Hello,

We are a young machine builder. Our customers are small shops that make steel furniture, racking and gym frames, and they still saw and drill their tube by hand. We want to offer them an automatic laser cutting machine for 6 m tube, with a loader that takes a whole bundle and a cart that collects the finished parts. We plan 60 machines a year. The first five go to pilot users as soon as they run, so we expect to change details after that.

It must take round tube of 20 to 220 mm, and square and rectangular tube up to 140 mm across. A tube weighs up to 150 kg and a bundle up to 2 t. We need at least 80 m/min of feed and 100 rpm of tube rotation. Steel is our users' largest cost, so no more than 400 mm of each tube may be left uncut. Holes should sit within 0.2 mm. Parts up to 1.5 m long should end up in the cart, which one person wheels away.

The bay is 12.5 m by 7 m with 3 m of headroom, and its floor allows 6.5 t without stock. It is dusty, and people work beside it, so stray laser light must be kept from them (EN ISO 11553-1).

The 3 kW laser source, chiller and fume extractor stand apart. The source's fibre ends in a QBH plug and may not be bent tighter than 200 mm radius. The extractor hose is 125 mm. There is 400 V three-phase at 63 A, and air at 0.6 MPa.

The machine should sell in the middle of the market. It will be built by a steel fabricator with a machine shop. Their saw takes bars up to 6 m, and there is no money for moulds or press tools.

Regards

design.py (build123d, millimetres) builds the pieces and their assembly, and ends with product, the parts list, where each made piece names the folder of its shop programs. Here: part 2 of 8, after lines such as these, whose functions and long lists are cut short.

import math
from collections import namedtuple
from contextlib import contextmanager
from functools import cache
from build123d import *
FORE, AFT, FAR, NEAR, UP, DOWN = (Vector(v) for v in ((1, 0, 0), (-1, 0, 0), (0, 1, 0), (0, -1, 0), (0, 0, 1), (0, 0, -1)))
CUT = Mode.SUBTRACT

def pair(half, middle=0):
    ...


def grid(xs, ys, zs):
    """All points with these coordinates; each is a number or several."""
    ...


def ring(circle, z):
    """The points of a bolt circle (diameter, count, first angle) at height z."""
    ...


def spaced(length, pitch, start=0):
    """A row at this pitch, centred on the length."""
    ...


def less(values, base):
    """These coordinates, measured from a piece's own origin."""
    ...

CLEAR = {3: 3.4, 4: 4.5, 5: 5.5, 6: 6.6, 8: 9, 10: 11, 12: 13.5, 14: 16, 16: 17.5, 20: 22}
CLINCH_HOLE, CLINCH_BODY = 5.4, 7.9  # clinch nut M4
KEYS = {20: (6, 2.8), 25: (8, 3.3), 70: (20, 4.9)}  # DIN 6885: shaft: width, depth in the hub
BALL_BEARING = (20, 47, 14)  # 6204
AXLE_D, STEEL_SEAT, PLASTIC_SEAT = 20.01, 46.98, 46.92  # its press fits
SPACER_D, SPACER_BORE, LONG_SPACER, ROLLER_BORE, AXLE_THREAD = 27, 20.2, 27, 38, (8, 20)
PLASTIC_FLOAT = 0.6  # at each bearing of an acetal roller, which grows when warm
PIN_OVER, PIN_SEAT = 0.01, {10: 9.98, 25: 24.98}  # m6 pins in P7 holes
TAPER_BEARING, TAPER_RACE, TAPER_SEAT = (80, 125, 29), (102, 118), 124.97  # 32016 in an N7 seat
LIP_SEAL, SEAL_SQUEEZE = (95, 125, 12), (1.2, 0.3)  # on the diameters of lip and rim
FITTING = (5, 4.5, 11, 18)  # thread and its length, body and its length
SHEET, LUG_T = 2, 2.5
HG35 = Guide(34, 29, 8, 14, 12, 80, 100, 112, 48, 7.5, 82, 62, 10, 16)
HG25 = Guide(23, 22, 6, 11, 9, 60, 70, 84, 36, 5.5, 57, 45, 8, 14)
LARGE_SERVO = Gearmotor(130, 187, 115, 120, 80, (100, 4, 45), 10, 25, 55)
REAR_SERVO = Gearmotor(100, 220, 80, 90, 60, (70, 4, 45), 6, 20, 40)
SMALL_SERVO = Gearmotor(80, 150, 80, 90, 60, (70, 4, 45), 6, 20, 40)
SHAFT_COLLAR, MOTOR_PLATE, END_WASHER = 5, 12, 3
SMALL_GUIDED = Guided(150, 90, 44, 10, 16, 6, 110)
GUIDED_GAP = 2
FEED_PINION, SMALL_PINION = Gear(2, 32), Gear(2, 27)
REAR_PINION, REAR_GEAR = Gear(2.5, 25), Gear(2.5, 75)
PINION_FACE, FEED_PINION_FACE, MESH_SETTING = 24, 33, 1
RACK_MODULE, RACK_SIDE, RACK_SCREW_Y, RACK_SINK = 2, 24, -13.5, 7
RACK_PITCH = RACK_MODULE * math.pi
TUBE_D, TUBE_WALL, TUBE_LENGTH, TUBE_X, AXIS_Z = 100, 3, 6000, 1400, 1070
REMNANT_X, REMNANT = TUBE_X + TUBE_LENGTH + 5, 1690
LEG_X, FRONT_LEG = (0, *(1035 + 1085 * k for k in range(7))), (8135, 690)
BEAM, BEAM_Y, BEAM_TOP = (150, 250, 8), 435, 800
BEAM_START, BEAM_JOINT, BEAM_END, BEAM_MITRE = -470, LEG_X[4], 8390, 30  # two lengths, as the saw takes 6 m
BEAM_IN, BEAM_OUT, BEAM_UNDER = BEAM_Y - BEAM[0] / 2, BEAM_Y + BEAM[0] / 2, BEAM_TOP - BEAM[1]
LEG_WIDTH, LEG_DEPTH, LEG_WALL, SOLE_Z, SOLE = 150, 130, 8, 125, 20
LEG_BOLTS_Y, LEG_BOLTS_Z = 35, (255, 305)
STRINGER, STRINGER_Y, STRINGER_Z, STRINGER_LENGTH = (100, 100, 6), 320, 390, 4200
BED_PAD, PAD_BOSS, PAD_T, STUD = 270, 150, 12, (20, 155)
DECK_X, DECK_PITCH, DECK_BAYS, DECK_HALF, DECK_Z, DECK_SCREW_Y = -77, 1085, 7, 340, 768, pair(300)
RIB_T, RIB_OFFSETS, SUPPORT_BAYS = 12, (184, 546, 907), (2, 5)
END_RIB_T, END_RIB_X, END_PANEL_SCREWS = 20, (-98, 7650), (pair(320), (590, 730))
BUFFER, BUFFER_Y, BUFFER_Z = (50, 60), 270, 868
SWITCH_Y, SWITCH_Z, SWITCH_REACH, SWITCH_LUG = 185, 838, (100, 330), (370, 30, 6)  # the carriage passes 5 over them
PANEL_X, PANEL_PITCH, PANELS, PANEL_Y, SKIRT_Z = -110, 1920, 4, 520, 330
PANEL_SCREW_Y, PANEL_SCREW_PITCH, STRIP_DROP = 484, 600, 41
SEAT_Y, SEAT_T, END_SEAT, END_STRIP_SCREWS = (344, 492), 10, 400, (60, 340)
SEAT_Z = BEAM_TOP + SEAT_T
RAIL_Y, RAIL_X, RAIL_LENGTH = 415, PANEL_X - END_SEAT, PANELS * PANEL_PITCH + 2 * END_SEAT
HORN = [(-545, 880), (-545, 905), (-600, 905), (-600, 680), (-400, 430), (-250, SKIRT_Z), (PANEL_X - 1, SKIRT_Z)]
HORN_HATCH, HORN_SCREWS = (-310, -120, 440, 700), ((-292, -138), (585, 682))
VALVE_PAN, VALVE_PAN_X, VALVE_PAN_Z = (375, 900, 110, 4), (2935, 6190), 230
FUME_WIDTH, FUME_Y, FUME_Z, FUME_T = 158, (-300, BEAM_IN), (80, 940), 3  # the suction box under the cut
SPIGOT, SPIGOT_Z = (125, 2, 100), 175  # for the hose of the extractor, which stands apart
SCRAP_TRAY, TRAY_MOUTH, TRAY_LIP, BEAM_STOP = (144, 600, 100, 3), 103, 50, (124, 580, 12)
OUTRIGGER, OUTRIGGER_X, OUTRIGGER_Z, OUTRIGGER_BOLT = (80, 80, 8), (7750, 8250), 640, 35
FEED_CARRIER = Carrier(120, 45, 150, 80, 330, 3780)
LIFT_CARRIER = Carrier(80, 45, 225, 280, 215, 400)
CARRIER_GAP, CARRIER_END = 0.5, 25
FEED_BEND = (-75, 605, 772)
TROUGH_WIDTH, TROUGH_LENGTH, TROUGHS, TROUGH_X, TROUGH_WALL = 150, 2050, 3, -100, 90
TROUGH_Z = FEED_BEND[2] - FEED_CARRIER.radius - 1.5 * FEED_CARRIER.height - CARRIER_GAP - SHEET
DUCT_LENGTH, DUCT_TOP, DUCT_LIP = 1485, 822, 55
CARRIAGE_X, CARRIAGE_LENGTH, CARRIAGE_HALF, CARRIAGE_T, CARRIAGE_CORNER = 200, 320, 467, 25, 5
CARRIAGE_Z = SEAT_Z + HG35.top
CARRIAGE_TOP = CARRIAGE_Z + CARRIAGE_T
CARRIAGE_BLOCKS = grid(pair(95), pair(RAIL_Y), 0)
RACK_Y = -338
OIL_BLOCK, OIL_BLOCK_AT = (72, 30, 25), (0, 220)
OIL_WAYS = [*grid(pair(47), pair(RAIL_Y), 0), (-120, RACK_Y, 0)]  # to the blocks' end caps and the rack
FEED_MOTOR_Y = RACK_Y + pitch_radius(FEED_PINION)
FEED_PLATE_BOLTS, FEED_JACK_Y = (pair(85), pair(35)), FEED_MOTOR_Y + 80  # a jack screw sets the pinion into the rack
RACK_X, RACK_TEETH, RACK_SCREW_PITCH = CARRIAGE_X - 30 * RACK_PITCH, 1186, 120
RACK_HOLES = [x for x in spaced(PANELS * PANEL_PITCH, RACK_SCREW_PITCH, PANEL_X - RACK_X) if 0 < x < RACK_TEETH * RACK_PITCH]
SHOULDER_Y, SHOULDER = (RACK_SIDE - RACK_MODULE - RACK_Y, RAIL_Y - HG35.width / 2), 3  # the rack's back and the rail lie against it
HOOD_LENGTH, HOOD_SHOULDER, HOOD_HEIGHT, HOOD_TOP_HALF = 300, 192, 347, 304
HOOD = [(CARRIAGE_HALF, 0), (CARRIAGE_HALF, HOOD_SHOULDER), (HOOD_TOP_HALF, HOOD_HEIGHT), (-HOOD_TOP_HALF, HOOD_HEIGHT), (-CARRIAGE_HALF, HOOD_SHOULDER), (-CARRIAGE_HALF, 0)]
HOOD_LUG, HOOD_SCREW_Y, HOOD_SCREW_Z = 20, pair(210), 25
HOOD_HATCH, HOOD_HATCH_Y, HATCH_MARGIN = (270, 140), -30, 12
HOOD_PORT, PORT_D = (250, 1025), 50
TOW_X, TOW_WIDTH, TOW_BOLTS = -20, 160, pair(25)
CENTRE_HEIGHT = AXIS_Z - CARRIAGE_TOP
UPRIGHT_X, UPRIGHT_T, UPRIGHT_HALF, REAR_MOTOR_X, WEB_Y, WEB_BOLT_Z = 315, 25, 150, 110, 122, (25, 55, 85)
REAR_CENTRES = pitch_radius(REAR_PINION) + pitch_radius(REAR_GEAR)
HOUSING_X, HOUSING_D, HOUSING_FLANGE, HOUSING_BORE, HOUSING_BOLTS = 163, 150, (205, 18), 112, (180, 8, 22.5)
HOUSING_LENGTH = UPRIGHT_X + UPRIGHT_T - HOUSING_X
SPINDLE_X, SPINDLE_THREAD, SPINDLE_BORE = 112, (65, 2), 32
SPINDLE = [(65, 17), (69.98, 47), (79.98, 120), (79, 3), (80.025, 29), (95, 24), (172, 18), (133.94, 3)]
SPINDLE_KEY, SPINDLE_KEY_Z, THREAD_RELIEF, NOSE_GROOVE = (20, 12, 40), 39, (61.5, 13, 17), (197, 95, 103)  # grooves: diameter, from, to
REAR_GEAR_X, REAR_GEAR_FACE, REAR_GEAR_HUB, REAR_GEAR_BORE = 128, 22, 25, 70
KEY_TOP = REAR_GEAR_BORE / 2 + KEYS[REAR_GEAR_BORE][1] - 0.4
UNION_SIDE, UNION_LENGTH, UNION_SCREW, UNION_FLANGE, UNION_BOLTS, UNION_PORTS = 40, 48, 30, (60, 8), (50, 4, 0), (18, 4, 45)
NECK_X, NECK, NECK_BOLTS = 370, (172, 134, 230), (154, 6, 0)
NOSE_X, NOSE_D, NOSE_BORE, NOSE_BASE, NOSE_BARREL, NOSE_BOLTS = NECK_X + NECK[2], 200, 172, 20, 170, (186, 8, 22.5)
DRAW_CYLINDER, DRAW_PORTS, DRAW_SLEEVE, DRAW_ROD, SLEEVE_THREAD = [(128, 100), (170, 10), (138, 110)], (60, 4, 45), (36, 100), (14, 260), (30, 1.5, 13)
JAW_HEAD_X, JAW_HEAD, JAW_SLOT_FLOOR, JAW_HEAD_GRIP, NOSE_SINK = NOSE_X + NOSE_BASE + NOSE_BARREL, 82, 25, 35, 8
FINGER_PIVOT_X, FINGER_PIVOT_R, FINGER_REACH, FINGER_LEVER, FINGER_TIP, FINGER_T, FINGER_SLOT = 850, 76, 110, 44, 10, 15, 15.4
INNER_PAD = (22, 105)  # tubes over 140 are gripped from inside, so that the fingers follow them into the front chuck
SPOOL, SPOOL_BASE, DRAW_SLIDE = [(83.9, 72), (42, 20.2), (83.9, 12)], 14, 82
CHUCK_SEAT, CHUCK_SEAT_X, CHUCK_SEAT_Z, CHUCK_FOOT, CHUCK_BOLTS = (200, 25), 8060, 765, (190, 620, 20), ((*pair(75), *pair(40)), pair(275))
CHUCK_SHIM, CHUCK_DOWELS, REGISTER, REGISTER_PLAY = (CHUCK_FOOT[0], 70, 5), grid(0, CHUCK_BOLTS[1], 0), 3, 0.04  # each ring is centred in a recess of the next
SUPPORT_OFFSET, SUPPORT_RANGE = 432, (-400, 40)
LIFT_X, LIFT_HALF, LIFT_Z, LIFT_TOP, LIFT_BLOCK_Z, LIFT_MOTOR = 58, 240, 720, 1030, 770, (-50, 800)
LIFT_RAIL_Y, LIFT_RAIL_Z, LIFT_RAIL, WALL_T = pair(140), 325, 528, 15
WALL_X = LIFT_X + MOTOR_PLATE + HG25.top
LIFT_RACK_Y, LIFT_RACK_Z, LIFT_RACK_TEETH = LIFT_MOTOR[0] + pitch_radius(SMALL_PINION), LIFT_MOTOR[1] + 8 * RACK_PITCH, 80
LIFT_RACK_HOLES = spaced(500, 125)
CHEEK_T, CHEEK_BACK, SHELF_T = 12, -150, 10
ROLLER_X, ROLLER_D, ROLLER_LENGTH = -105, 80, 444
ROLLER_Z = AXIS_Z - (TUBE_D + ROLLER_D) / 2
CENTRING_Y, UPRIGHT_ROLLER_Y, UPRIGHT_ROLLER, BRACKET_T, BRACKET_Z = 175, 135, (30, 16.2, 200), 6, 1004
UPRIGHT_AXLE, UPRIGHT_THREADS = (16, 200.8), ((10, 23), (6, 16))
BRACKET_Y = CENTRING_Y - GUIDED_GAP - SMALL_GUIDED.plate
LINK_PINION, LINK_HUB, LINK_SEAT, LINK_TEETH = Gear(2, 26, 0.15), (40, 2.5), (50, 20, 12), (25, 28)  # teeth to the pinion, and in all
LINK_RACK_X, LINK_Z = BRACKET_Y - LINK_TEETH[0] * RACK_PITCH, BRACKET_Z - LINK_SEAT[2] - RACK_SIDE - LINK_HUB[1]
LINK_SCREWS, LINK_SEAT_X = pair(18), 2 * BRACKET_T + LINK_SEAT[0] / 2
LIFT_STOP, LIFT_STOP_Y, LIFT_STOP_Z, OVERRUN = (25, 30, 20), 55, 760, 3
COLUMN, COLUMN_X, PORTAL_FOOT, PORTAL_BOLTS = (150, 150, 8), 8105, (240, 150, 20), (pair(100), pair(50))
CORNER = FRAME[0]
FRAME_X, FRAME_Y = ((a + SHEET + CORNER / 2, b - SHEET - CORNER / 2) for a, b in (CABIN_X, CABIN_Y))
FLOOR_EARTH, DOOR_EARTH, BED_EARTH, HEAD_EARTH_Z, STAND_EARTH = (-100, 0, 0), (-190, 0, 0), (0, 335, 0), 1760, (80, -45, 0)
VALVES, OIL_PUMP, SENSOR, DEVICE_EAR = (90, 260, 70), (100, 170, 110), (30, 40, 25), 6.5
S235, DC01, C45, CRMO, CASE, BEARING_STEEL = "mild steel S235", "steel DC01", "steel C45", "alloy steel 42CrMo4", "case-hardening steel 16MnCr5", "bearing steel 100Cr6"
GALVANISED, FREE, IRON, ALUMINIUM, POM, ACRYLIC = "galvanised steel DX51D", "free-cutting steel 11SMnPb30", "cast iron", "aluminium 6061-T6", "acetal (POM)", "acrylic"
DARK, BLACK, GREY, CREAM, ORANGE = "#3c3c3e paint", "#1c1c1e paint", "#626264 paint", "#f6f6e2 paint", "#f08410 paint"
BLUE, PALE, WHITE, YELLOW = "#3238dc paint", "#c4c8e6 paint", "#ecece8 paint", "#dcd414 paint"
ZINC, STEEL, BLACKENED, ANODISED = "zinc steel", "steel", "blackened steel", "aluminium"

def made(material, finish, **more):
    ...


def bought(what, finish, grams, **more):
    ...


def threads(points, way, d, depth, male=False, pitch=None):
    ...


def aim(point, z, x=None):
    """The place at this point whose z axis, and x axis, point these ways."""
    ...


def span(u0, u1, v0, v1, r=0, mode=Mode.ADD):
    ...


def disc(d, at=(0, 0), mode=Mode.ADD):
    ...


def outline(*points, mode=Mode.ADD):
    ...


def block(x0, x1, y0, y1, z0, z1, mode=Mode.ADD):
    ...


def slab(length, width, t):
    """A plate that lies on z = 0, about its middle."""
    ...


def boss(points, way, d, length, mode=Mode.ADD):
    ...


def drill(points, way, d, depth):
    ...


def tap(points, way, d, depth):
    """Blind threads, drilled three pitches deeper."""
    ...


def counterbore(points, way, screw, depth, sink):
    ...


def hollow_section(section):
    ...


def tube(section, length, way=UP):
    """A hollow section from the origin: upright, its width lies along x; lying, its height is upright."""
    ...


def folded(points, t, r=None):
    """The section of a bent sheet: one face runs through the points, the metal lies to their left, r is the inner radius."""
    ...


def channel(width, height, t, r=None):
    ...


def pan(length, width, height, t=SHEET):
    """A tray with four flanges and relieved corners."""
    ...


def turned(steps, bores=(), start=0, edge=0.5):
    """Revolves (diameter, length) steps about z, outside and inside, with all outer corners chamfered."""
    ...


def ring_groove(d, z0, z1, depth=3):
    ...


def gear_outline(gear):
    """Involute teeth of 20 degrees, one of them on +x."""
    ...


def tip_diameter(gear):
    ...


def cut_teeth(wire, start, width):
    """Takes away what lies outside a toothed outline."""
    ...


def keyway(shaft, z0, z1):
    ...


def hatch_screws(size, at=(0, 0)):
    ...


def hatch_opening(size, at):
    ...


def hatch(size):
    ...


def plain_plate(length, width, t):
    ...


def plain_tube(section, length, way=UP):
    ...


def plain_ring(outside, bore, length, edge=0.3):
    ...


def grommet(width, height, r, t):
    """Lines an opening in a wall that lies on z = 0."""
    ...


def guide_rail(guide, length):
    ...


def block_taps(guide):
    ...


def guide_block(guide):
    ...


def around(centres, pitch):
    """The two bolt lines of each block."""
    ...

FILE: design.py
def gear_rack(teeth, holes):
    """Along x from the middle of a gap; the teeth point to +y, the pitch line is y = 0."""
    lean, half = math.tan(math.radians(20)), RACK_PITCH / 4
    tooth = [(side * (half - y * lean), y) for side, y in ((-1, -1.25 * RACK_MODULE), (-1, RACK_MODULE), (1, RACK_MODULE), (1, -1.25 * RACK_MODULE))]
    edge = [((k + 0.5) * RACK_PITCH + x, y) for k in range(teeth) for x, y in tooth]
    length, back, root = teeth * RACK_PITCH, RACK_MODULE - RACK_SIDE, tooth[0][1]
    with BuildPart() as rack:
        extrude(Face(Wire.make_polygon([(0, root), *edge, (length, root), (length, back), (0, back)])), RACK_SIDE, dir=UP)
        counterbore(grid(holes, RACK_SCREW_Y, RACK_SIDE), DOWN, 6, RACK_SIDE, RACK_SINK)
    return rack.part


def servo_body(flange, length, front=0):
    """Flange, stator with relieved corners, encoder cap and the two sockets; the shaft side is z = front."""
    block(*pair(flange / 2), *pair(flange / 2), front - 10, front)
    with BuildSketch(Plane.XY.offset(front - 10)) as stator:
        Rectangle(flange, flange)
        chamfer(stator.vertices(), 0.3 * flange if flange < 80 else 0.18 * flange)
    extrude(stator.sketch, length - 45, dir=DOWN)
    boss([(0, 0, front - length)], UP, 0.76 * flange, 35)
    boss(grid(0, 0, (front - length + 52, front - length + 85)), AFT, 24, flange / 2 + 18)


def servo_motor(unit):
    with BuildPart() as motor:
        servo_body(unit.flange, unit.motor, -unit.reducer)
    return motor.part


def reducer_taps(unit):
    return ring(unit.bolts, 0), DOWN, unit.screw, 1.7 * unit.screw


def reducer(unit, motor=False):
    with BuildPart() as case:
        turned([(unit.body, unit.reducer - 25), (unit.pilot - 0.03, 4)], start=25 - unit.reducer)
        block(*pair(unit.flange / 2), *pair(unit.flange / 2), -unit.reducer, 26 - unit.reducer)
        if motor:
            servo_body(unit.flange, unit.motor, -unit.reducer)
        drill([(0, 0, 4)], DOWN, unit.shaft + 10.04, 44)
        drill([(0, 0, -30)], DOWN, unit.shaft + 20.04, 10.04)
        drill(*reducer_taps(unit))
    return case.part


def keyed_output(d, reach):
    """A reducer's output shaft with its collar, key and centre thread."""
    with BuildPart() as shaft:
        turned([(d + 20, 10), (d + 10, 30.02 + SHAFT_COLLAR), (d - 0.01, reach - SHAFT_COLLAR)], start=-40.02, edge=0.3)
        block(0, d / 2 + KEYS[d][1] - 0.3, *pair(KEYS[d][0] / 2 - 0.01), SHAFT_COLLAR + 4, reach - 4)
        drill(*output_tap(d, reach))
    return shaft.part


def output_tap(d, reach):
    return [(0, 0, reach)], DOWN, *((10, 22) if d > 20 else (6, 18))


def pinion(gear, unit, face, teeth=True):
    length = unit.reach + 1 - SHAFT_COLLAR
    with BuildPart() as wheel:
        turned([(unit.shaft + 22, length - face), (tip_diameter(gear), face)], unit.shaft)
        if teeth:
            cut_teeth(gear_outline(gear), length - face, face)
            keyway(unit.shaft, 0, length)
    return wheel.part


def guided_bolts(size, z):
    return grid((-size.length + 20, -20), pair(0.2 * size.width), z)


def guided_rods(size, x):
    return grid(x, (*pair(0.37 * size.width), 0), size.height / 2)


def guided_body(size):
    """A compact cylinder with two guide rods: it lies on z = 0 behind x = 0 and pushes toward +x."""
    with BuildPart() as body:
        block(-size.length, 0, *pair(size.width / 2), 0, size.height)
        chamfer(body.edges().filter_by(Axis.X), 2)
        for y in pair(0.08 * size.width):
            block(-size.length, 0, *pair(2, y), size.height - 4, size.height, CUT)  # reed switch grooves
        drill(guided_rods(size, 0), AFT, size.rod + 0.04, size.length - 8)
        drill(guided_bolts(size, 0), UP, CLEAR[size.screw], size.height)
    return body.part


def guided_taps(size):
    return grid(GUIDED_GAP + size.plate, pair(0.3 * size.width), size.height / 2), AFT, size.screw, size.plate - 1


def guided_rod(size):
    with BuildPart() as rod:
        block(GUIDED_GAP, GUIDED_GAP + size.plate, *pair(size.width / 2 - 1), 2, size.height - 2)
        boss(guided_rods(size, GUIDED_GAP), AFT, size.rod, size.length - 8 + GUIDED_GAP)
        drill(*guided_taps(size))
    return rod.part


def carrier_taps(size, moving):
    """The threads in the end link of the bend, or of the lying run."""
    x, y = (size.lead, size.radius + size.height / 2) if moving else (size.run, -size.height / 2)
    if moving and size is LIFT_CARRIER:
        return grid(x - CARRIER_END, y - size.height, pair(size.width / 4)), FAR, 6, 8
    return grid(x - CARRIER_END, y, pair(size.width / 4)), NEAR if moving else FAR, 6, 8


def energy_chain(size, moving):
    """Two side bands with cross bars: the bend about the origin with its ends toward +x, or the run along +x."""
    r, half, side = size.radius, size.height / 2, size.height / 6
    if moving:
        path = Wire([Edge.make_line((size.tail, -r), (0, -r)), Edge.make_three_point_arc((0, -r), (-r, 0), (0, r)), Edge.make_line((0, r), (size.lead, r))])
    else:
        path = Wire([Edge.make_line((0, 0), (size.run, 0))])
    links = round(path.length / (1.6 * size.height))
    spots, way, *_ = carrier_taps(size, moving)
    bars = [aim(path @ ((k + 0.5) / links), UP, path % ((k + 0.5) / links)) * Pos(0, y) for k in range(links - 1) for y in pair(half - 4)[:1 + moving]]
    with BuildPart() as chain:
        with BuildSketch(Plane.XY.offset(-size.width / 2), Plane.XY.offset(size.width / 2 - side)):
            if moving:
                disc(2 * r + size.height)
                disc(2 * r - size.height, mode=CUT)
                span(0, 2 * r, -2 * r, 2 * r, mode=CUT)
                span(0, size.tail, *pair(half, -r))
                span(0, size.lead, *pair(half, r))
            else:
                span(0, size.run, -half, half)
        extrude(amount=side)
        block(*pair(12, spots[0][0]), *sorted((spots[0][1], spots[0][1] + 8 * way.Y)), *pair(size.width / 2 - side))
        drill(*carrier_taps(size, moving))
        with Locations(*bars):
            Box((1.1 if r > 100 else 0.7) * size.height, 3, size.width - 2 * side)
    return chain.part


def device_screws(size, z):
    return grid(0, pair(size[1] / 2 + 9), z)


def device(size, plugs=3, fins=0):
    """A case on two ears, with its row of keyed sockets and its cooling slots."""
    width, height, depth = size
    with BuildPart() as case:
        slab(width, height, depth)
        chamfer(case.edges().group_by(Axis.Z)[-1], 2)
        slab(min(width, 40), height + 36, DEVICE_EAR)
        drill(device_screws(size, 0), UP, CLEAR[4], DEVICE_EAR)
        with Locations(*(((k + 0.5) * width / plugs - width / 2, -height / 4, depth) for k in range(plugs))):
            Box(0.7 * width / plugs, height / 4, 12)
        if fins:
            with Locations(*(((k + 0.5) * width / fins - width / 2, height / 2, depth / 2) for k in range(fins))):
                Box(0.5 * width / fins, 16, 0.7 * depth, mode=CUT)
    return case.part


@bought("BEARING 6204", STEEL, 35)
def make_bearing_inner_ring():
    return plain_ring(28.6, BALL_BEARING[0], BALL_BEARING[2], 0)


@bought("BEARING 6204", STEEL, 70)
def make_bearing_outer_ring():
    return plain_ring(BALL_BEARING[1], 28.64, BALL_BEARING[2])


@made(S235, ZINC)
def make_large_end_washer():
    return plain_ring(36, CLEAR[10], END_WASHER, 0)


@made(S235, ZINC)
def make_small_end_washer():
    return plain_ring(30, CLEAR[6], END_WASHER, 0)


@made(C45, BLACKENED)
def make_small_pinion(teeth=True):
    return pinion(SMALL_PINION, SMALL_SERVO, PINION_FACE, teeth)


def bearing_bores(length, seat=PLASTIC_SEAT):
    """Two 6204 seats and the passage for the axle."""
    width = BALL_BEARING[2] + PLASTIC_FLOAT * (seat == PLASTIC_SEAT)
    return [(seat, width), (ROLLER_BORE, length - 2 * width), (seat, width)]


def fixed_axle(length):
    with BuildPart() as axle:
        turned([(AXLE_D, length)], start=-length / 2)
        tap([(0, 0, length / 2)], DOWN, *AXLE_THREAD)
        tap([(0, 0, -length / 2)], UP, *AXLE_THREAD)
    return axle.part


@bought(f"steel tube {TUBE_D} x {TUBE_WALL} x {TUBE_LENGTH}", "#c4c2be paint", 43000, material=S235, prop=True)
def make_stock_tube():
    return plain_ring(TUBE_D, TUBE_D - 2 * TUBE_WALL, TUBE_LENGTH, 0)


@bought(f"black steel tube {TUBE_D} x {TUBE_WALL} x {REMNANT}", BLACKENED, 12100, material=S235, prop=True)
def make_remnant():
    return plain_ring(TUBE_D, TUBE_D - 2 * TUBE_WALL, REMNANT, 0)


# ======== Bed

@made(S235, DARK)
def make_rear_bed_beam():
    with BuildPart() as beam:
        extrude(Plane.YZ.offset(-BEAM[1]) * hollow_section(BEAM), BEAM_JOINT - BEAM_START + BEAM[1])
        split(bisect_by=Plane.YZ.rotated((0, -BEAM_MITRE, 0)))
        drill(grid([x - BEAM_START for x in HORN_SCREWS[0]], -BEAM[0] / 2, [z - BEAM_UNDER - BEAM[1] / 2 for z in HORN_SCREWS[1]]), FAR, 6, BEAM[0])
    return beam.part


@made(S235, DARK)
def make_front_bed_beam():
    return plain_tube(BEAM, BEAM_END - BEAM_JOINT, FORE)


@made(S235, DARK)
def make_portal_spur():
    """Sets the front legs wide, under the portal."""
    return plain_tube(BEAM, FRONT_LEG[1] + LEG_DEPTH / 2 - BEAM_OUT, FAR)


@made(S235, DARK)
def make_bed_leg():
    with BuildPart() as leg:
        extrude(Pos(0, -LEG_DEPTH / 2) * channel(LEG_WIDTH, LEG_DEPTH, LEG_WALL, 12), BEAM_UNDER - SOLE_Z - SOLE, dir=UP)
        drill(grid(LEG_WIDTH / 2, LEG_BOLTS_Y, [z - SOLE_Z - SOLE for z in LEG_BOLTS_Z]), AFT, 8, LEG_WALL)
    return leg.part


@made(S235, DARK)
def make_leg_sole():
    with BuildPart() as sole:
        with BuildSketch():
            RectangleRounded(LEG_WIDTH, LEG_DEPTH, 4)
            disc(CLEAR[STUD[0]], mode=CUT)
        extrude(amount=SOLE)
    return sole.part


@made(S235, DARK)
def make_bed_stringer():
    return plain_tube(STRINGER, STRINGER_LENGTH, FORE)


@made(S235, DARK)
def make_bed_tie():
    return plain_tube(STRINGER, 2 * STRINGER_Y - STRINGER[0], FAR)


@made(S235, DARK)
def make_bed_rib():
    height = DECK_Z - BEAM_UNDER
    with BuildPart() as rib:
        with BuildSketch(Plane.YZ):
            span(-BEAM_IN, BEAM_IN, 0, height)
            for y in pair(140):
                span(*pair(90, y), 60, height - 60, 30, CUT)  # cable ways
        extrude(amount=RIB_T / 2, both=True)
        tap(grid(0, DECK_SCREW_Y, height), DOWN, 6, 13)
    return rib.part


@made(S235, DARK)
def make_end_rib():
    """Closes the bed and carries the buffer and the limit switch's lug."""
    height, buffer = DECK_Z - BEAM_UNDER, BUFFER_Z - BEAM_UNDER
    with BuildPart() as rib:
        with BuildSketch(Plane.YZ):
            span(-BEAM_IN, BEAM_IN, 0, height)
            span(SWITCH_Y - 20, BUFFER_Y + 40, 0, buffer + 42, 10)
            for y in pair(140):
                span(*pair(90, y), 60, height - 60, 30, CUT)
        extrude(amount=END_RIB_T)
        drill([(0, BUFFER_Y, buffer)], FORE, 10, END_RIB_T)
        drill(grid(0, END_PANEL_SCREWS[0], [z - BEAM_UNDER for z in END_PANEL_SCREWS[1]]), FORE, 6, END_RIB_T)
    return rib.part


@made(S235, DARK)
def make_switch_lug():
    length, height, t = SWITCH_LUG
    with BuildPart() as lug:
        block(0, length, *pair(t / 2), *pair(height / 2))
        drill([(x + v, -t / 2, 0) for x in SWITCH_REACH for _, v, _ in device_screws(SENSOR, 0)], FAR, 4, t)
    return lug.part


def rail_seat(length, panel_screws, rack):
    """Welded on 6 thicker; the seats and shoulders of the whole bed are then milled, drilled and tapped in one setting."""
    with BuildPart() as seat:
        block(0, length, *less(SEAT_Y, RAIL_Y), 0, SEAT_T)
        block(0, length, *less(SHOULDER_Y, RAIL_Y), 0, SEAT_T + SHOULDER)
        drill(grid(spaced(length, HG35.pitch), 0, 0), UP, HG35.screw, SEAT_T)
        drill(grid(panel_screws, PANEL_SCREW_Y - RAIL_Y, 0), UP, 6, SEAT_T)
        if rack:
            drill(grid(spaced(length, RACK_SCREW_PITCH), -RACK_Y - RACK_SCREW_Y - RAIL_Y, 0), UP, 6, SEAT_T)
    return seat.part


@made(S235, BLACK)
def make_rail_seat():
    return rail_seat(PANEL_PITCH, spaced(PANEL_PITCH, PANEL_SCREW_PITCH), True)


@made(S235, BLACK)
def make_end_seat():
    return rail_seat(END_SEAT, END_STRIP_SCREWS, False)


@made(S235, DARK)
def make_chuck_seat():
    with BuildPart() as seat:
        slab(CHUCK_SEAT[0], 2 * BEAM_IN, CHUCK_SEAT[1])
        drill(grid(*CHUCK_BOLTS, 0), UP, 10, CHUCK_SEAT[1])
        drill(CHUCK_DOWELS, UP, PIN_SEAT[10], CHUCK_SEAT[1])
        drill([BED_EARTH], UP, 6, CHUCK_SEAT[1])
    return seat.part


def portal_plate(hole):
    with BuildPart() as plate:
        slab(*PORTAL_FOOT)
        drill(grid(*PORTAL_BOLTS, 0), UP, hole, PORTAL_FOOT[2])
    return plate.part


@made(S235, DARK)
def make_portal_seat():
    return portal_plate(14)


def outrigger(post_y):
    length = abs(post_y) - CORNER / 2 - BEAM_OUT
    with BuildPart() as arm:
        tube(OUTRIGGER, length - 5, FAR)
        drill([(0, length - OUTRIGGER_BOLT, OUTRIGGER[1] / 2)], DOWN, 8, OUTRIGGER[2])
    return arm.part


@made(S235, DARK)
def make_near_outrigger():
    return outrigger(FRAME_Y[0])


@made(S235, DARK)
def make_far_outrigger():
    return outrigger(FRAME_Y[1])


@made(S235, DARK)
def make_valve_pan():
    with BuildPart() as tray:
        pan(*VALVE_PAN)
        drill(device_screws(VALVES, 0), UP, 4, VALVE_PAN[3])
    return tray.part


@bought("valve terminal, ten 5/3 valves 24 V that vent at rest, with bus node and separate coil supply", "#9aa0a6 paint", 2400)
def make_valve_terminal():
    return device(VALVES, 2)


@made(S235, DARK)
def make_fume_box():
    """Rear side, front and back; the drawer passes under the front, and the back takes the spigot."""
    half, (near, far), (low, high), relief = FUME_WIDTH / 2, FUME_Y, FUME_Z, 2 * FUME_T + 0.5
    with BuildPart() as box:
        extrude(Pos(0, 0, low) * folded([(half - FUME_T, far), (-half, far), (-half, near), (half - FUME_T, near)], FUME_T), high - low, dir=UP)
        block(-half, half, near, near + relief, low, low + TRAY_MOUTH, CUT)
        block(half - relief, half, far - FUME_T, far, low, low + relief - FUME_T, CUT)
        drill([(0, far, SPIGOT_Z)], NEAR, SPIGOT[0] - 2 * SPIGOT[1], FUME_T)
    return box.part


@made(S235, DARK)
def make_fume_box_floor():
    """Floor and fore side."""
    half, low = FUME_WIDTH / 2, FUME_Z[0] - FUME_T
    with BuildPart() as floor:
        extrude(Plane.XZ.offset(-FUME_Y[0]) * folded([(-half, low), (half, low), (half, FUME_Z[1])], FUME_T), FUME_Y[1] - FUME_Y[0], dir=FAR)
    return floor.part


@made(S235, DARK)
def make_fume_spigot():
    d, wall, length = SPIGOT
    return plain_ring(d, d - 2 * wall, length, 0)


@made(S235, STEEL)
def make_scrap_tray():
    """A drawer of bare steel in the foot of the suction box; it is pulled out by its lip, under the cabin's skirt."""
    width, length, height, t = SCRAP_TRAY
    (near, far), relief = pair(length / 2), 2 * t + 0.5
    with BuildPart() as tray:
        extrude(Plane.YZ * folded([(near - TRAY_LIP, height - t), (near, height - t), (near, 0), (far, 0), (far, height)], t), width / 2 - relief, both=True)
        extrude(Plane.XZ * channel(width, height, t), far - relief, both=True)
        with BuildSketch(Plane.XY.offset(height)):
            span(-45, 45, *pair(14, near - TRAY_LIP / 2 - 3), 10)
        extrude(amount=-t, mode=CUT)
    return tray.part


@made(S235, STEEL)
def make_beam_stop():
    """A wear plate that lies in the tray, under the whole travel of the beam."""
    return plain_plate(*BEAM_STOP)


@made(S235, BLACK)
def make_foot_pad():
    with BuildPart() as pad:
        with BuildSketch():
            RectangleRounded(BED_PAD, BED_PAD, 6)
            for x in pair(BED_PAD / 2 - 30):
                disc(18, (x, BED_PAD / 2 - 30), CUT)  # for M16 floor anchors
        extrude(amount=PAD_T)
    return pad.part


@made(S235, BLACK)
def make_foot_boss():
    with BuildPart() as plate:
        with BuildSketch():
            RectangleRounded(PAD_BOSS, PAD_BOSS, 6)
            disc(STUD[0] + 0.4, mode=CUT)
        extrude(amount=PAD_T)
    return plate.part


def deck_cover(opening):
    with BuildPart() as cover:
        with BuildSketch():
            span(2, DECK_PITCH - 2, -DECK_HALF, DECK_HALF, 3)
            if opening:
                span(SUPPORT_OFFSET - 200, SUPPORT_OFFSET + WALL_X + WALL_T + 3, *pair(LIFT_HALF + 12), mode=CUT)
                span(SUPPORT_OFFSET - 52, SUPPORT_OFFSET + 76, *pair(CENTRING_Y + SMALL_GUIDED.length + 4), mode=CUT)
        extrude(amount=SHEET)
        drill(grid(RIB_OFFSETS[::2], DECK_SCREW_Y, 0), UP, CLEAR[6], SHEET)
    return cover.part


@made(DC01, DARK)
def make_deck_cover():
    return deck_cover(False)


@made(DC01, DARK)
def make_support_deck_cover():
    return deck_cover(True)


@made(DC01, CREAM)
def make_side_panel():
    drop = SKIRT_Z - SEAT_Z
    with BuildPart() as panel:
        extrude(Plane.YZ.offset(1) * folded([(-18, drop), (0, drop), (0, SHEET), (-45, SHEET)], SHEET), PANEL_PITCH - 2, dir=FORE)
        drill(grid(spaced(PANEL_PITCH, PANEL_SCREW_PITCH), PANEL_SCREW_Y - PANEL_Y, 0), UP, CLEAR[6], SHEET)
    return panel.part


def edge_strip(length, holes):
    with BuildPart() as strip:
        extrude(Plane.YZ.offset(1) * folded([(2.5, SHEET - STRIP_DROP), (2.5, SHEET), (-50, SHEET)], SHEET), length - 2, dir=FORE)
        drill(grid(holes, PANEL_SCREW_Y - PANEL_Y, 0), UP, CLEAR[6], SHEET)
    return strip.part


@made(DC01, ORANGE)
def make_edge_strip():
    return edge_strip(PANEL_PITCH, spaced(PANEL_PITCH, PANEL_SCREW_PITCH))


@made(DC01, ORANGE)
def make_horn_strip():
    return edge_strip(END_SEAT, END_STRIP_SCREWS)


def horn_side(front, holes):
    with BuildPart() as side:
        with BuildSketch(Plane.XZ):
            outline(*HORN[1:-1], (front, SKIRT_Z), (front, BEAM_TOP - 1), (HORN[0][0], BEAM_TOP - 1))
        extrude(amount=SHEET / 2, both=True)
        if holes:
            drill(grid(HORN_SCREWS[0], -SHEET / 2, HORN_SCREWS[1]), FAR, CLEAR[6], SHEET)
    return side.part


@made(DC01, ORANGE)
def make_horn_outer_side():
    return horn_side(HORN[-1][0], False)


@made(DC01, ORANGE)
def make_horn_inner_side():
    return horn_side(END_RIB_X[0] - SHEET, True)


@made(DC01, ORANGE)
def make_horn_band():
    with BuildPart() as band:
        extrude(Plane.XZ * folded(HORN, SHEET), (PANEL_Y - SHEET - BEAM_IN) / 2, both=True)
    return band.part


@made(DC01, ORANGE)
def make_horn_hatch():
    with BuildPart() as cover:
        with BuildSketch(Plane.XZ):
            span(*HORN_HATCH, 5)
        extrude(amount=SHEET / 2, both=True)
        drill(grid(HORN_SCREWS[0], -SHEET / 2, HORN_SCREWS[1]), FAR, CLEAR[6], SHEET)
    return cover.part


@made(DC01, ORANGE)
def make_end_panel():
    with BuildPart() as panel:
        with BuildSketch(Plane.YZ):
            span(*pair(BEAM_IN - 5), 0, DECK_Z + SHEET - SKIRT_Z, 3)
        extrude(amount=SHEET)
        drill(grid(0, END_PANEL_SCREWS[0], [z - SKIRT_Z for z in END_PANEL_SCREWS[1]]), FORE, CLEAR[6], SHEET)
    return panel.part


@bought("polyurethane buffer 50 x 60 with stud M10", "black rubber", 160, material="rubber", threads=threads([(0, 0, 0)], DOWN, 10, 12, True))
def make_buffer():
    with BuildPart() as buffer:
        turned([(10, 12), BUFFER], start=-12)
    return buffer.part


def sensor():
    """It senses through its +x face."""
    with BuildPart() as case:
        add(device(SENSOR, 1))
        drill([(SENSOR[0] / 2, 0, SENSOR[2] / 2)], AFT, 18, 0.3)
    return case.part


@bought("inductive proximity switch 24 V PNP, range 10 mm, with M12 plug", "#2a6fb0 plastic", 70)
def make_limit_switch():
    return sensor()


FEED_GUIDE = "linear guide HGW35 with two blocks"


@bought(FEED_GUIDE, BLACKENED, 53400)
def make_feed_rail():
    return guide_rail(HG35, RAIL_LENGTH)


@bought(FEED_GUIDE, STEEL, 1560, threads=threads(*block_taps(HG35)))
def make_feed_block():
    return guide_block(HG35)


@bought("hardened rack, module 2, 24 x 24, set of lengths, drilled to order every 120", BLACKENED, 30500)
def make_feed_rack():
    return gear_rack(RACK_TEETH, RACK_HOLES)


@made(DC01, CREAM)
def make_chain_trough():
    anchor = FEED_BEND[0] + FEED_CARRIER.run - CARRIER_END - TROUGH_X - TROUGH_LENGTH
    with BuildPart() as tray:
        extrude(Plane.YZ * channel(TROUGH_WIDTH, TROUGH_WALL, SHEET), TROUGH_LENGTH, dir=FORE)
        drill(grid(anchor, pair(FEED_CARRIER.width / 4), 0), UP, CLEAR[6], SHEET)
    return tray.part


@made(DC01, CREAM)
def make_cable_duct():
    half, top = TROUGH_WIDTH / 2, DUCT_TOP - TROUGH_Z
    with BuildPart() as duct:
        extrude(Plane.YZ * folded([(-half, TROUGH_WALL), (-half, 0), (half, 0), (half, top - SHEET), (half + DUCT_LIP, top - SHEET)], SHEET), DUCT_LENGTH, dir=FORE)
    return duct.part


@made(S235, CREAM)
def make_trough_bracket():
    inner, outer = (FEED_BEND[1] - BEAM_Y + side * (TROUGH_WIDTH / 2 - 5) for side in (-1, 1))
    low, knee = LEG_BOLTS_Z[0] - 20 - TROUGH_Z, SKIRT_Z - 6 - TROUGH_Z
    with BuildPart() as bracket:
        with BuildSketch(Plane.YZ):
            outline((LEG_BOLTS_Y - 20, low), (inner + 40, low), (outer, -40), (outer, 0), (inner, 0), (inner, knee), (LEG_BOLTS_Y - 20, knee))
        extrude(amount=8)
        drill(grid(0, LEG_BOLTS_Y, [z - TROUGH_Z for z in LEG_BOLTS_Z]), FORE, CLEAR[8], 8)
    return bracket.part


@bought("energy chain 45 x 120, R150", "#58585a plastic", 1900, threads=threads(*carrier_taps(FEED_CARRIER, True)))
def make_feed_chain_bend():
    return energy_chain(FEED_CARRIER, True)


@bought("energy chain 45 x 120, R150", "#58585a plastic", 7900, threads=threads(*carrier_taps(FEED_CARRIER, False)))
def make_feed_chain_run():
    return energy_chain(FEED_CARRIER, False)


# ======== Tube supports

@made(S235, DARK)
def make_support_wall():
    """A deep rib of the bed, which carries a support's rails and rack."""
    inner = STRINGER_Y - STRINGER[0] / 2
    with BuildPart() as wall:
        with BuildSketch(Plane.YZ):
            span(-inner, inner, 0, DECK_Z - LIFT_RAIL_Z)
            span(-BEAM_IN, BEAM_IN, BEAM_UNDER - LIFT_RAIL_Z, DECK_Z - LIFT_RAIL_Z)
            span(*pair(LIFT_RAIL_Y[1] + 30), 0, LIFT_RAIL)
            for y in pair(285):
                disc(70, (y, 330), CUT)  # cable ways
        extrude(amount=WALL_T)
        drill(grid(0, LIFT_RAIL_Y, spaced(LIFT_RAIL, HG25.pitch)), FORE, HG25.screw, WALL_T)
        drill(grid(0, LIFT_RACK_Y - RACK_SCREW_Y, [LIFT_RACK_Z - LIFT_RAIL_Z - s for s in LIFT_RACK_HOLES]), FORE, 6, WALL_T)
    return wall.part


GUIDE_25 = "linear guide HGW25 with scrapers and oil cartridge"


@bought(GUIDE_25, STEEL, 1700)
def make_support_rail():
    return guide_rail(HG25, LIFT_RAIL)


@bought(GUIDE_25, STEEL, 590, threads=threads(*block_taps(HG25)))
def make_guide_block():
    return guide_block(HG25)


@bought("hardened rack, module 2, 24 x 24 x 503", BLACKENED, 2050)
def make_support_rack():
    return gear_rack(LIFT_RACK_TEETH, LIFT_RACK_HOLES)


def motor_seat(place, unit, t):
    """The pilot bore and the bolt holes for a reducer whose face lies at this place."""
    way = Plane(place).z_dir
    drill([place.position], way, unit.pilot, t)
    drill([(place * Pos(p)).position for p in ring(unit.bolts, 0)], way, CLEAR[unit.screw], t)


@made(S235, GREY)
def make_lift_plate():
    with BuildPart() as plate:
        with BuildSketch(Plane.YZ):
            span(-LIFT_HALF, LIFT_HALF, 0, LIFT_TOP - LIFT_Z)
            span(-CENTRING_Y, CENTRING_Y, ROLLER_Z - LIFT_Z, LIFT_TOP, 15, CUT)
        extrude(amount=MOTOR_PLATE)
        motor_seat(aim((0, LIFT_MOTOR[0], LIFT_MOTOR[1] - LIFT_Z), FORE, FAR), SMALL_SERVO, MOTOR_PLATE)
        drill(grid(0, around(LIFT_RAIL_Y, HG25.across), pair(HG25.along / 2, LIFT_BLOCK_Z - LIFT_Z)), FORE, CLEAR[8], MOTOR_PLATE)
    return plate.part


@made(S235, GREY)
def make_lift_cheek():
    top = LIFT_TOP - LIFT_Z
    with BuildPart() as cheek:
        with BuildSketch(Plane.XZ):
            outline((CHEEK_BACK, 0), (LIFT_X, 0), (LIFT_X, top), (CHEEK_BACK + 20, top), (CHEEK_BACK, top - 20))
            span(-45, -5, 60, top - 80, 19, CUT)
        extrude(amount=CHEEK_T / 2, both=True)
        drill([(ROLLER_X, -CHEEK_T / 2, ROLLER_Z - LIFT_Z)], FAR, CLEAR[8], CHEEK_T)
    return cheek.part


@made(S235, GREY)
def make_cylinder_shelf():
    with BuildPart() as shelf:
        block(-SMALL_GUIDED.length, 0, *pair(SMALL_GUIDED.width / 2), -SHELF_T, 0)
        drill(guided_bolts(SMALL_GUIDED, 0), DOWN, SMALL_GUIDED.screw, SHELF_T)
    return shelf.part


SMALL_CYLINDER = "guided air cylinder 32 x 110 with reed switches"


@bought(SMALL_CYLINDER, "#77777a paint", 1500)
def make_small_cylinder():
    return guided_body(SMALL_GUIDED)


@bought(SMALL_CYLINDER, STEEL, 850, threads=threads(*guided_taps(SMALL_GUIDED)))
def make_small_cylinder_rod():
    return guided_rod(SMALL_GUIDED)

@made(S235, ZINC)
def make_centring_bracket():
    reach, bolts = BRACKET_Y - UPRIGHT_ROLLER_Y, LIFT_TOP + SHELF_T + SMALL_GUIDED.height / 2 - BRACKET_Z
    with BuildPart() as bracket:
        extrude(Plane.XZ * folded([(0, bolts + 18), (0, 0), (reach + 14, 0)], BRACKET_T), 50, both=True)
        drill([(0, y, bolts) for _, y, _ in guided_taps(SMALL_GUIDED)[0]], FORE, CLEAR[6], BRACKET_T)
        drill([(reach, 0, 0)], UP, CLEAR[10], BRACKET_T)
    return bracket.part


@made(S235, ZINC)
def make_link_seat():
    with BuildPart() as seat:
        slab(*LINK_SEAT)
        drill(grid(LINK_SCREWS, 0, 0), UP, 6, LINK_SEAT[2])
    return seat.part


LINK_RACK_HOLES = less(LINK_SCREWS, LINK_RACK_X - LINK_SEAT_X)


@bought("rack, module 2, 24 x 24 x 176, drilled to order", BLACKENED, 700)
def make_link_rack():
    return gear_rack(LINK_TEETH[1], LINK_RACK_HOLES)


@made(POM, "white plastic")
def make_link_pinion(teeth=True):
    """Runs between the racks of the two upright rollers, so that they close about the cutting line."""
    with BuildPart() as wheel:
        turned([LINK_HUB, (tip_diameter(LINK_PINION), RACK_SIDE)], SPACER_D + 0.2)
        if teeth:
            cut_teeth(gear_outline(LINK_PINION), LINK_HUB[1], RACK_SIDE)
    return wheel.part


@made(S235, DARK)
def make_tapped_lug():
    """Carries a link pinion, or a buffer of the cross slide."""
    with BuildPart() as lug:
        block(-BUFFER[0] / 2, LIFT_X, *pair(BUFFER[0] / 2), -CHEEK_T, 0)
        drill([(0, 0, 0)], DOWN, 10, CHEEK_T)
    return lug.part


@made(S235, GREY)
def make_lift_stop():
    return plain_plate(*LIFT_STOP)


@made(C45, BLACKENED)
def make_upright_axle():
    with BuildPart() as axle:
        turned([UPRIGHT_AXLE])
        tap([(0, 0, 0)], UP, *UPRIGHT_THREADS[0])
        tap([(0, 0, UPRIGHT_AXLE[1])], DOWN, *UPRIGHT_THREADS[1])
    return axle.part


@made(POM, "white plastic")
def make_upright_roller():
    return plain_ring(*UPRIGHT_ROLLER, 0.5)


@made(POM, "#6c6c6e plastic")
def make_support_roller():
    with BuildPart() as roller:
        turned([(ROLLER_D, ROLLER_LENGTH)], bearing_bores(ROLLER_LENGTH), -ROLLER_LENGTH / 2)
    return roller.part


@made(C45, BLACKENED)
def make_support_axle():
    return fixed_axle(2 * (LIFT_HALF - CHEEK_T))


@made(FREE, ZINC)
def make_roller_spacer():
    return plain_ring(SPACER_D, SPACER_BORE, LIFT_HALF - CHEEK_T - ROLLER_LENGTH / 2)


SUPPORT_DRIVE = "servo motor 750 W 230 V with brake, absolute encoder and planetary reducer 20:1"


@bought(SUPPORT_DRIVE, WHITE, 5600, threads=threads(*reducer_taps(SMALL_SERVO)))
def make_support_motor():
    return reducer(SMALL_SERVO, motor=True)


@bought(SUPPORT_DRIVE, STEEL, 400, threads=threads(*output_tap(*SMALL_SERVO[-2:])))
def make_support_output():
    return keyed_output(*SMALL_SERVO[-2:])


# ======== Carriage

@made(S235, PALE)
def make_carriage_plate():
    with BuildPart() as plate:
        with BuildSketch():
            RectangleRounded(CARRIAGE_LENGTH, 2 * CARRIAGE_HALF, CARRIAGE_CORNER)
            disc(LARGE_SERVO.body + 8, (0, FEED_MOTOR_Y), CUT)
        extrude(amount=CARRIAGE_T)
        drill([(x + u, y + v, 0) for x, y, _ in CARRIAGE_BLOCKS for u, v, _ in block_taps(HG35)[0]], UP, CLEAR[10], CARRIAGE_T)
        drill([(x, y + FEED_MOTOR_Y, 0) for x, y, _ in grid(*FEED_PLATE_BOLTS, 0)], UP, CLEAR[10] + 2 * MESH_SETTING, CARRIAGE_T)
        drill(OIL_WAYS, UP, 6.6, CARRIAGE_T)
        tap([(OIL_BLOCK_AT[0] + u, OIL_BLOCK_AT[1] + v, CARRIAGE_T) for u, v, _ in device_screws(OIL_BLOCK, 0)], DOWN, 4, 8)
        tap(grid([TOW_X + x for x in TOW_BOLTS], CARRIAGE_HALF, CARRIAGE_T / 2), NEAR, 6, 14)
    return plate.part


@made(S235, PALE)
def make_spindle_upright():
    with BuildPart() as upright:
        with BuildSketch():
            outline(*((-CENTRE_HEIGHT, y) for y in pair(UPRIGHT_HALF)), (60, UPRIGHT_HALF), (120, 90), (120, -90), (60, -UPRIGHT_HALF))
            disc(HOUSING_D, mode=CUT)
        extrude(amount=UPRIGHT_T)
        drill(ring(HOUSING_BOLTS, 0), UP, 10, UPRIGHT_T)
    return upright.part


@made(S235, PALE)
def make_rear_motor_plate():
    """Its wide bolt holes let the pinion be raised into the gear."""
    with BuildPart() as plate:
        block(REAR_CENTRES - CENTRE_HEIGHT + MESH_SETTING, 65, -UPRIGHT_HALF, UPRIGHT_HALF, 0, MOTOR_PLATE)
        motor_seat(Pos(), REAR_SERVO, MOTOR_PLATE)
        drill(grid(less(WEB_BOLT_Z, CENTRE_HEIGHT - REAR_CENTRES), pair(WEB_Y), 0), UP, 7.5, MOTOR_PLATE)
    return plate.part


@made(S235, PALE)
def make_carriage_web():
    length = UPRIGHT_X - REAR_MOTOR_X - MOTOR_PLATE
    with BuildPart() as web:
        with BuildSketch(Plane.XZ):
            outline((0, 0), (length, 0), (length, CENTRE_HEIGHT + 50), (0, 110))
        extrude(amount=6, both=True)
        tap(grid(0, 0, WEB_BOLT_Z), FORE, 6, 15)
    return web.part


@made(S235, PALE)
def make_union_stay():
    with BuildPart() as stay:
        with BuildSketch(Plane.XZ):
            span(-15, 15, -85, 15)
            span(-15, REAR_MOTOR_X - SPINDLE_X + UNION_SCREW, -85, -50)
            disc(CLEAR[6], mode=CUT)
        extrude(amount=-6)
    return stay.part


@made(S235, PALE)
def make_hood_lug():
    with BuildPart() as lug:
        slab(HOOD_LUG, HOOD_LUG, 40)
        drill([(-HOOD_LUG / 2, 0, HOOD_SCREW_Z)], FORE, 6, HOOD_LUG)
    return lug.part


@made(S235, ZINC)
def make_feed_motor_plate():
    """Drawn up under the carriage by screws from above, in wide holes; a jack screw sets the pinion into the rack."""
    with BuildPart() as plate:
        with BuildSketch():
            RectangleRounded(210, 110, 8)
        extrude(amount=MOTOR_PLATE)
        motor_seat(Pos(), LARGE_SERVO, MOTOR_PLATE)
        drill(grid(*FEED_PLATE_BOLTS, 0), UP, 10, MOTOR_PLATE)
    return plate.part


@bought("oil distributor with five metering outlets", ANODISED, 160)
def make_oil_distributor():
    return device(OIL_BLOCK, 6)


LARGE_DRIVE_UNIT = "servo motor 3 kW 400 V with absolute encoder and planetary reducer 6:1"


@bought(LARGE_DRIVE_UNIT, BLACK, 17300, threads=threads(*reducer_taps(LARGE_SERVO)))
def make_large_motor():
    return reducer(LARGE_SERVO, motor=True)


@bought(LARGE_DRIVE_UNIT, STEEL, 700, threads=threads(*output_tap(*LARGE_SERVO[-2:])))
def make_large_output():
    return keyed_output(*LARGE_SERVO[-2:])


@made(C45, BLACKENED)
def make_feed_pinion(teeth=True):
    return pinion(FEED_PINION, LARGE_SERVO, FEED_PINION_FACE, teeth)


@made(DC01, ORANGE)
def make_hood_wrap():
    with BuildPart() as wrap:
        extrude(Plane.YZ * folded(HOOD, SHEET), HOOD_LENGTH / 2 - SHEET, both=True)
        block(*hatch_opening(HOOD_HATCH, (0, HOOD_HATCH_Y)), HOOD_HEIGHT - SHEET, HOOD_HEIGHT, CUT)
        drill(grid(*hatch_screws(HOOD_HATCH, (0, HOOD_HATCH_Y)), HOOD_HEIGHT), DOWN, CLINCH_HOLE, SHEET)
        drill([(HOOD_PORT[0] - CARRIAGE_X, CARRIAGE_HALF, HOOD_PORT[1] - CARRIAGE_TOP)], NEAR, PORT_D, SHEET)
    return wrap.part


def hood_end(arch_width, arch_centre):
    with BuildPart() as end:
        with BuildSketch(Plane.YZ):
            outline(*HOOD)
            disc(arch_width, (0, arch_centre), CUT)
            span(*pair(arch_width / 2), 0, arch_centre, mode=CUT)
        extrude(amount=SHEET)
        drill(grid(0, HOOD_SCREW_Y, HOOD_SCREW_Z), FORE, CLEAR[6], SHEET)
    return end.part


@made(DC01, ORANGE)
def make_hood_back():
    return hood_end(210, 45)


@made(DC01, ORANGE)
def make_hood_front():
    return hood_end(NECK[0] + 8, CENTRE_HEIGHT)


@bought("open grommet for a hole of 50 in 2 mm sheet", "black rubber", 4, material="rubber EPDM")
def make_round_grommet():
    return grommet(PORT_D, PORT_D, PORT_D / 2, SHEET)


@made(DC01, ORANGE)
def make_hood_hatch():
    return hatch(HOOD_HATCH)


@made(S235, ORANGE)
def make_tow_bracket():
    under, reach = FEED_BEND[2] + FEED_CARRIER.radius + FEED_CARRIER.height / 2 - CARRIAGE_Z, FEED_BEND[1] - CARRIAGE_HALF
    anchor = FEED_BEND[0] + FEED_CARRIER.lead - CARRIER_END - CARRIAGE_X - TOW_X
    with BuildPart() as bracket:
        extrude(Plane.YZ * folded([(4, 0), (4, under), (reach + FEED_CARRIER.width / 2, under)], 4), TOW_WIDTH / 2, both=True)
        drill(grid(TOW_BOLTS, 0, CARRIAGE_T / 2), FAR, CLEAR[6], 4)
        drill(grid(anchor, pair(FEED_CARRIER.width / 4, reach), under), UP, CLEAR[6], 4)
    return bracket.part


# ======== Rear chuck; z is the spindle's axis

REAR_DRIVE = "servo motor 1.5 kW 400 V with absolute encoder and planetary reducer 8:1"


@bought(REAR_DRIVE, BLACK, 6200)
def make_rear_motor():
    return servo_motor(REAR_SERVO)


@bought(REAR_DRIVE, "#e01010 paint", 2100, threads=threads(*reducer_taps(REAR_SERVO)))
def make_rear_reducer():
    return reducer(REAR_SERVO)


@bought(REAR_DRIVE, STEEL, 400, threads=threads(*output_tap(*REAR_SERVO[-2:])))
def make_rear_output():
    return keyed_output(*REAR_SERVO[-2:])


@made(C45, BLACKENED)
def make_rear_pinion(teeth=True):
    return pinion(REAR_PINION, REAR_SERVO, PINION_FACE, teeth)


@made(C45, BLACKENED)
def make_rear_gear(teeth=True):
    with BuildPart() as gear:
        turned([(tip_diameter(REAR_GEAR), REAR_GEAR_FACE), (LIP_SEAL[0], REAR_GEAR_HUB)], REAR_GEAR_BORE)
        if teeth:
            cut_teeth(gear_outline(REAR_GEAR), 0, REAR_GEAR_FACE)
            keyway(REAR_GEAR_BORE, 0, REAR_GEAR_FACE + REAR_GEAR_HUB)
    return gear.part


@made(IRON, PALE)
def make_spindle_housing():
    barrel, seat = HOUSING_LENGTH - UPRIGHT_T - HOUSING_FLANGE[1], TAPER_BEARING[2] + LIP_SEAL[2]
    with BuildPart() as housing:
        turned([(HOUSING_D, barrel), HOUSING_FLANGE, (HOUSING_D - 0.1, UPRIGHT_T)],
               [(TAPER_SEAT, seat), (HOUSING_BORE, HOUSING_LENGTH - 2 * seat), (TAPER_SEAT, seat)], edge=1)
        drill(ring(HOUSING_BOLTS, barrel), UP, CLEAR[10], HOUSING_FLANGE[1])
    return housing.part


def taper_ring(seat, race):
    """Between its seat and the race, which widens upward."""
    with BuildPart() as part:
        with BuildSketch(Plane.XZ):
            outline((seat / 2, 0), (race[0] / 2, 0), (race[1] / 2, TAPER_BEARING[2]), (seat / 2, TAPER_BEARING[2]))
        revolve(axis=Axis.Z)
        chamfer([edge for edge in part.edges().filter_by(GeomType.CIRCLE) if abs(edge.radius - seat / 2) < 0.01], 0.5)
    return part.part


@bought("taper roller bearing 32016", STEEL, 800)
def make_bearing_cone():
    return taper_ring(TAPER_BEARING[0], TAPER_RACE)


@bought("taper roller bearing 32016", STEEL, 470)
def make_bearing_cup():
    return taper_ring(TAPER_BEARING[1], less(TAPER_RACE, -0.04))


@bought("radial lip seal 95 x 125 x 12", "black rubber", 90, material="rubber NBR")
def make_lip_seal():
    bore, outside, width = LIP_SEAL
    with BuildPart() as seal:
        turned([(outside + SEAL_SQUEEZE[1], width)], [(outside - 12, 4), (bore - SEAL_SQUEEZE[0], 3), (bore + 6, width - 7)], edge=0.3)
    return seal.part


@made(CRMO, BLACKENED)
def make_rear_spindle():
    width, height, key = SPINDLE_KEY
    with BuildPart() as spindle:
        turned(SPINDLE, SPINDLE_BORE, edge=1)
        tap(ring(UNION_BOLTS, 0), UP, 4, 10)
        ring_groove(*THREAD_RELIEF)
        drill(ring(NECK_BOLTS, NECK_X - SPINDLE_X), DOWN, CLEAR[8], SPINDLE[-2][1])
        with BuildSketch(Plane.YZ.offset(KEY_TOP - height)):
            with Locations((0, SPINDLE_KEY_Z)):
                SlotOverall(key, width, rotation=90)
        extrude(amount=height, mode=CUT)
    return spindle.part


@bought("parallel key DIN 6885 A 20 x 12 x 40", STEEL, 67)
def make_spindle_key():
    width, height, length = SPINDLE_KEY
    with BuildPart() as key:
        with BuildSketch(Plane.YZ):
            SlotOverall(length - 0.1, width - 0.02, rotation=90)
        extrude(amount=-height)
    return key.part


@bought("bearing lock nut KMK13, M65 x 2, with locking insert", STEEL, 270, threads=threads([(0, 0, 0)], DOWN, SPINDLE_THREAD[0], 14, pitch=SPINDLE_THREAD[1]))
def make_lock_nut():
    with BuildPart() as part:
        turned([(85, 14)], SPINDLE_THREAD[0], -14)
        with PolarLocations(42.5, 4):
            Box(6, 7, 30, mode=CUT)
    return part.part


UNION, UNION_TAP = "flanged rotary union for air, four ways", ([(0, -UNION_SIDE / 2, -UNION_SCREW)], FAR, 6, 8)
UNION_TAPS = (ring(UNION_PORTS, 3), DOWN, FITTING[0], FITTING[1] + 2)


@bought(UNION, ANODISED, 280, threads=threads(*UNION_TAP))
def make_union_body():
    with BuildPart() as body:
        block(*pair(UNION_SIDE / 2), *pair(UNION_SIDE / 2), -8 - UNION_LENGTH, -14)
        chamfer(body.edges().filter_by(Axis.Z), 6)
        turned([(UNION_SIDE - 2, 6.95)], start=-15)  # the flange's screws turn round this neck
        drill([(0, 0, -8)], DOWN, 22.04, 44)
        drill(*UNION_TAP)
    return body.part


@bought(UNION, STEEL, 290, threads=threads(*UNION_TAPS))
def make_union_rotor():
    """The four hoses hang out of the spindle to be plugged in, and go back into the neck as the flange is offered up."""
    with BuildPart() as rotor:
        turned([(22, 43), UNION_FLANGE, (SPINDLE_BORE - 0.04, 3)], start=-43 - UNION_FLANGE[1])
        drill(ring(UNION_BOLTS, 0), DOWN, CLEAR[4], UNION_FLANGE[1])
        drill(*UNION_TAPS)
    return rotor.part


def tapped_sleeve(steps, bore, bolts, thread):
    turned(steps, bore)
    tap(ring(bolts, 0), UP, thread, 3 * thread)
    tap(ring(bolts, sum(step[1] for step in steps)), DOWN, thread, 3 * thread)


@made(ALUMINIUM, ANODISED)
def make_chuck_neck():
    with BuildPart() as neck:
        tapped_sleeve([NECK[::2]], NECK[1], NECK_BOLTS, 8)
    return neck.part


@made(ALUMINIUM, ANODISED)
def make_nose_base():
    with BuildPart() as base:
        turned([(NECK[1] - 0.06, 3), (NOSE_D, NOSE_BASE), (NOSE_BORE - 0.06, 3)], DRAW_CYLINDER[0][0] + 0.06, -3)
        drill(ring(NECK_BOLTS, 0), UP, CLEAR[8], NOSE_BASE + 3)
        counterbore(ring(NOSE_BOLTS, 0), UP, 6, NOSE_BASE, NOSE_SINK)
    return base.part


@made(ALUMINIUM, WHITE)
def make_nose_barrel():
    with BuildPart() as barrel:
        tapped_sleeve([(NOSE_D, NOSE_BARREL)], NOSE_BORE, NOSE_BOLTS, 6)
        ring_groove(*NOSE_GROOVE)
    return barrel.part


@made(C45, ZINC)
def make_jaw_head(slots=True):
    with BuildPart() as head:
        turned([(NOSE_BORE - 0.06, 3), (NOSE_D, JAW_HEAD)], SPOOL[0][0] + 0.1, -3, edge=1)
        if slots:
            counterbore(ring(NOSE_BOLTS, JAW_HEAD), DOWN, 6, JAW_HEAD, JAW_HEAD - JAW_HEAD_GRIP)
            with Locations((0, 0, JAW_SLOT_FLOOR)), PolarLocations(0, 2, angular_range=180):
                Box(NOSE_D + 2, FINGER_SLOT, JAW_HEAD, align=(Align.CENTER, Align.CENTER, Align.MIN), mode=CUT)
            for way in (FORE, FAR, AFT, NEAR):
                drill([way * FINGER_PIVOT_R + UP * (FINGER_PIVOT_X - JAW_HEAD_X) - UP.cross(way) * NOSE_D / 2], UP.cross(way), PIN_SEAT[10], NOSE_D)
    return head.part


@made(CASE, BLACKENED)
def make_chuck_finger():
    """A bell crank about the origin: one toothed pad bites a tube's outside, the other a large tube's bore; the round heel lies in spool or slide."""
    with BuildPart() as finger:
        with BuildSketch(Plane.XZ):
            disc(30)
            outline((-14, 0), (14, 0), (19, 50), (19, FINGER_REACH - 25), (INNER_PAD[0], FINGER_REACH + 3), (4, FINGER_REACH + 5), (0, FINGER_REACH), (5, FINGER_REACH - 22), (0, 45))
            outline((0, -11), (0, 11), (-26, 6), (-FINGER_LEVER, 5), (-FINGER_LEVER, -5), (-26, -6))
            disc(20, (-FINGER_LEVER, 0))
            disc(10.05, mode=CUT)
            for pad, first_notch in (((0, FINGER_REACH), 144), (INNER_PAD, -48)):
                disc(2 * FINGER_TIP, pad)
                with Locations(pad), PolarLocations(FINGER_TIP, 4, first_notch, 96):
                    RegularPolygon(1.8, 4, mode=CUT)
        extrude(amount=FINGER_T / 2, both=True)
    return finger.part


@made(CRMO, BLACKENED, threads=threads([(0, 0, 0)], UP, SLEEVE_THREAD[0], SPOOL_BASE, pitch=SLEEVE_THREAD[1]))
def make_draw_spool(slot=True):
    """Works one pair of fingers; the slide of the other pair runs in its slot."""
    (thread, pitch, _), length = SLEEVE_THREAD, sum(step[1] for step in SPOOL)
    with BuildPart() as spool:
        turned([(SPOOL[0][0], length)])
        ring_groove(SPOOL[1][0], SPOOL[0][1], SPOOL[0][1] + SPOOL[1][1], 30)
        drill([(0, 0, 0)], UP, thread, SPOOL_BASE + 2)
        drill([(0, 0, 0)], UP, thread - pitch, SPOOL_BASE + 7)
        if slot:
            with BuildSketch(Plane.XZ):
                span(*pair(FINGER_SLOT / 2), SPOOL_BASE, 2 * length, 6)
            extrude(amount=SPOOL[0][0], both=True, mode=CUT)
    return spool.part
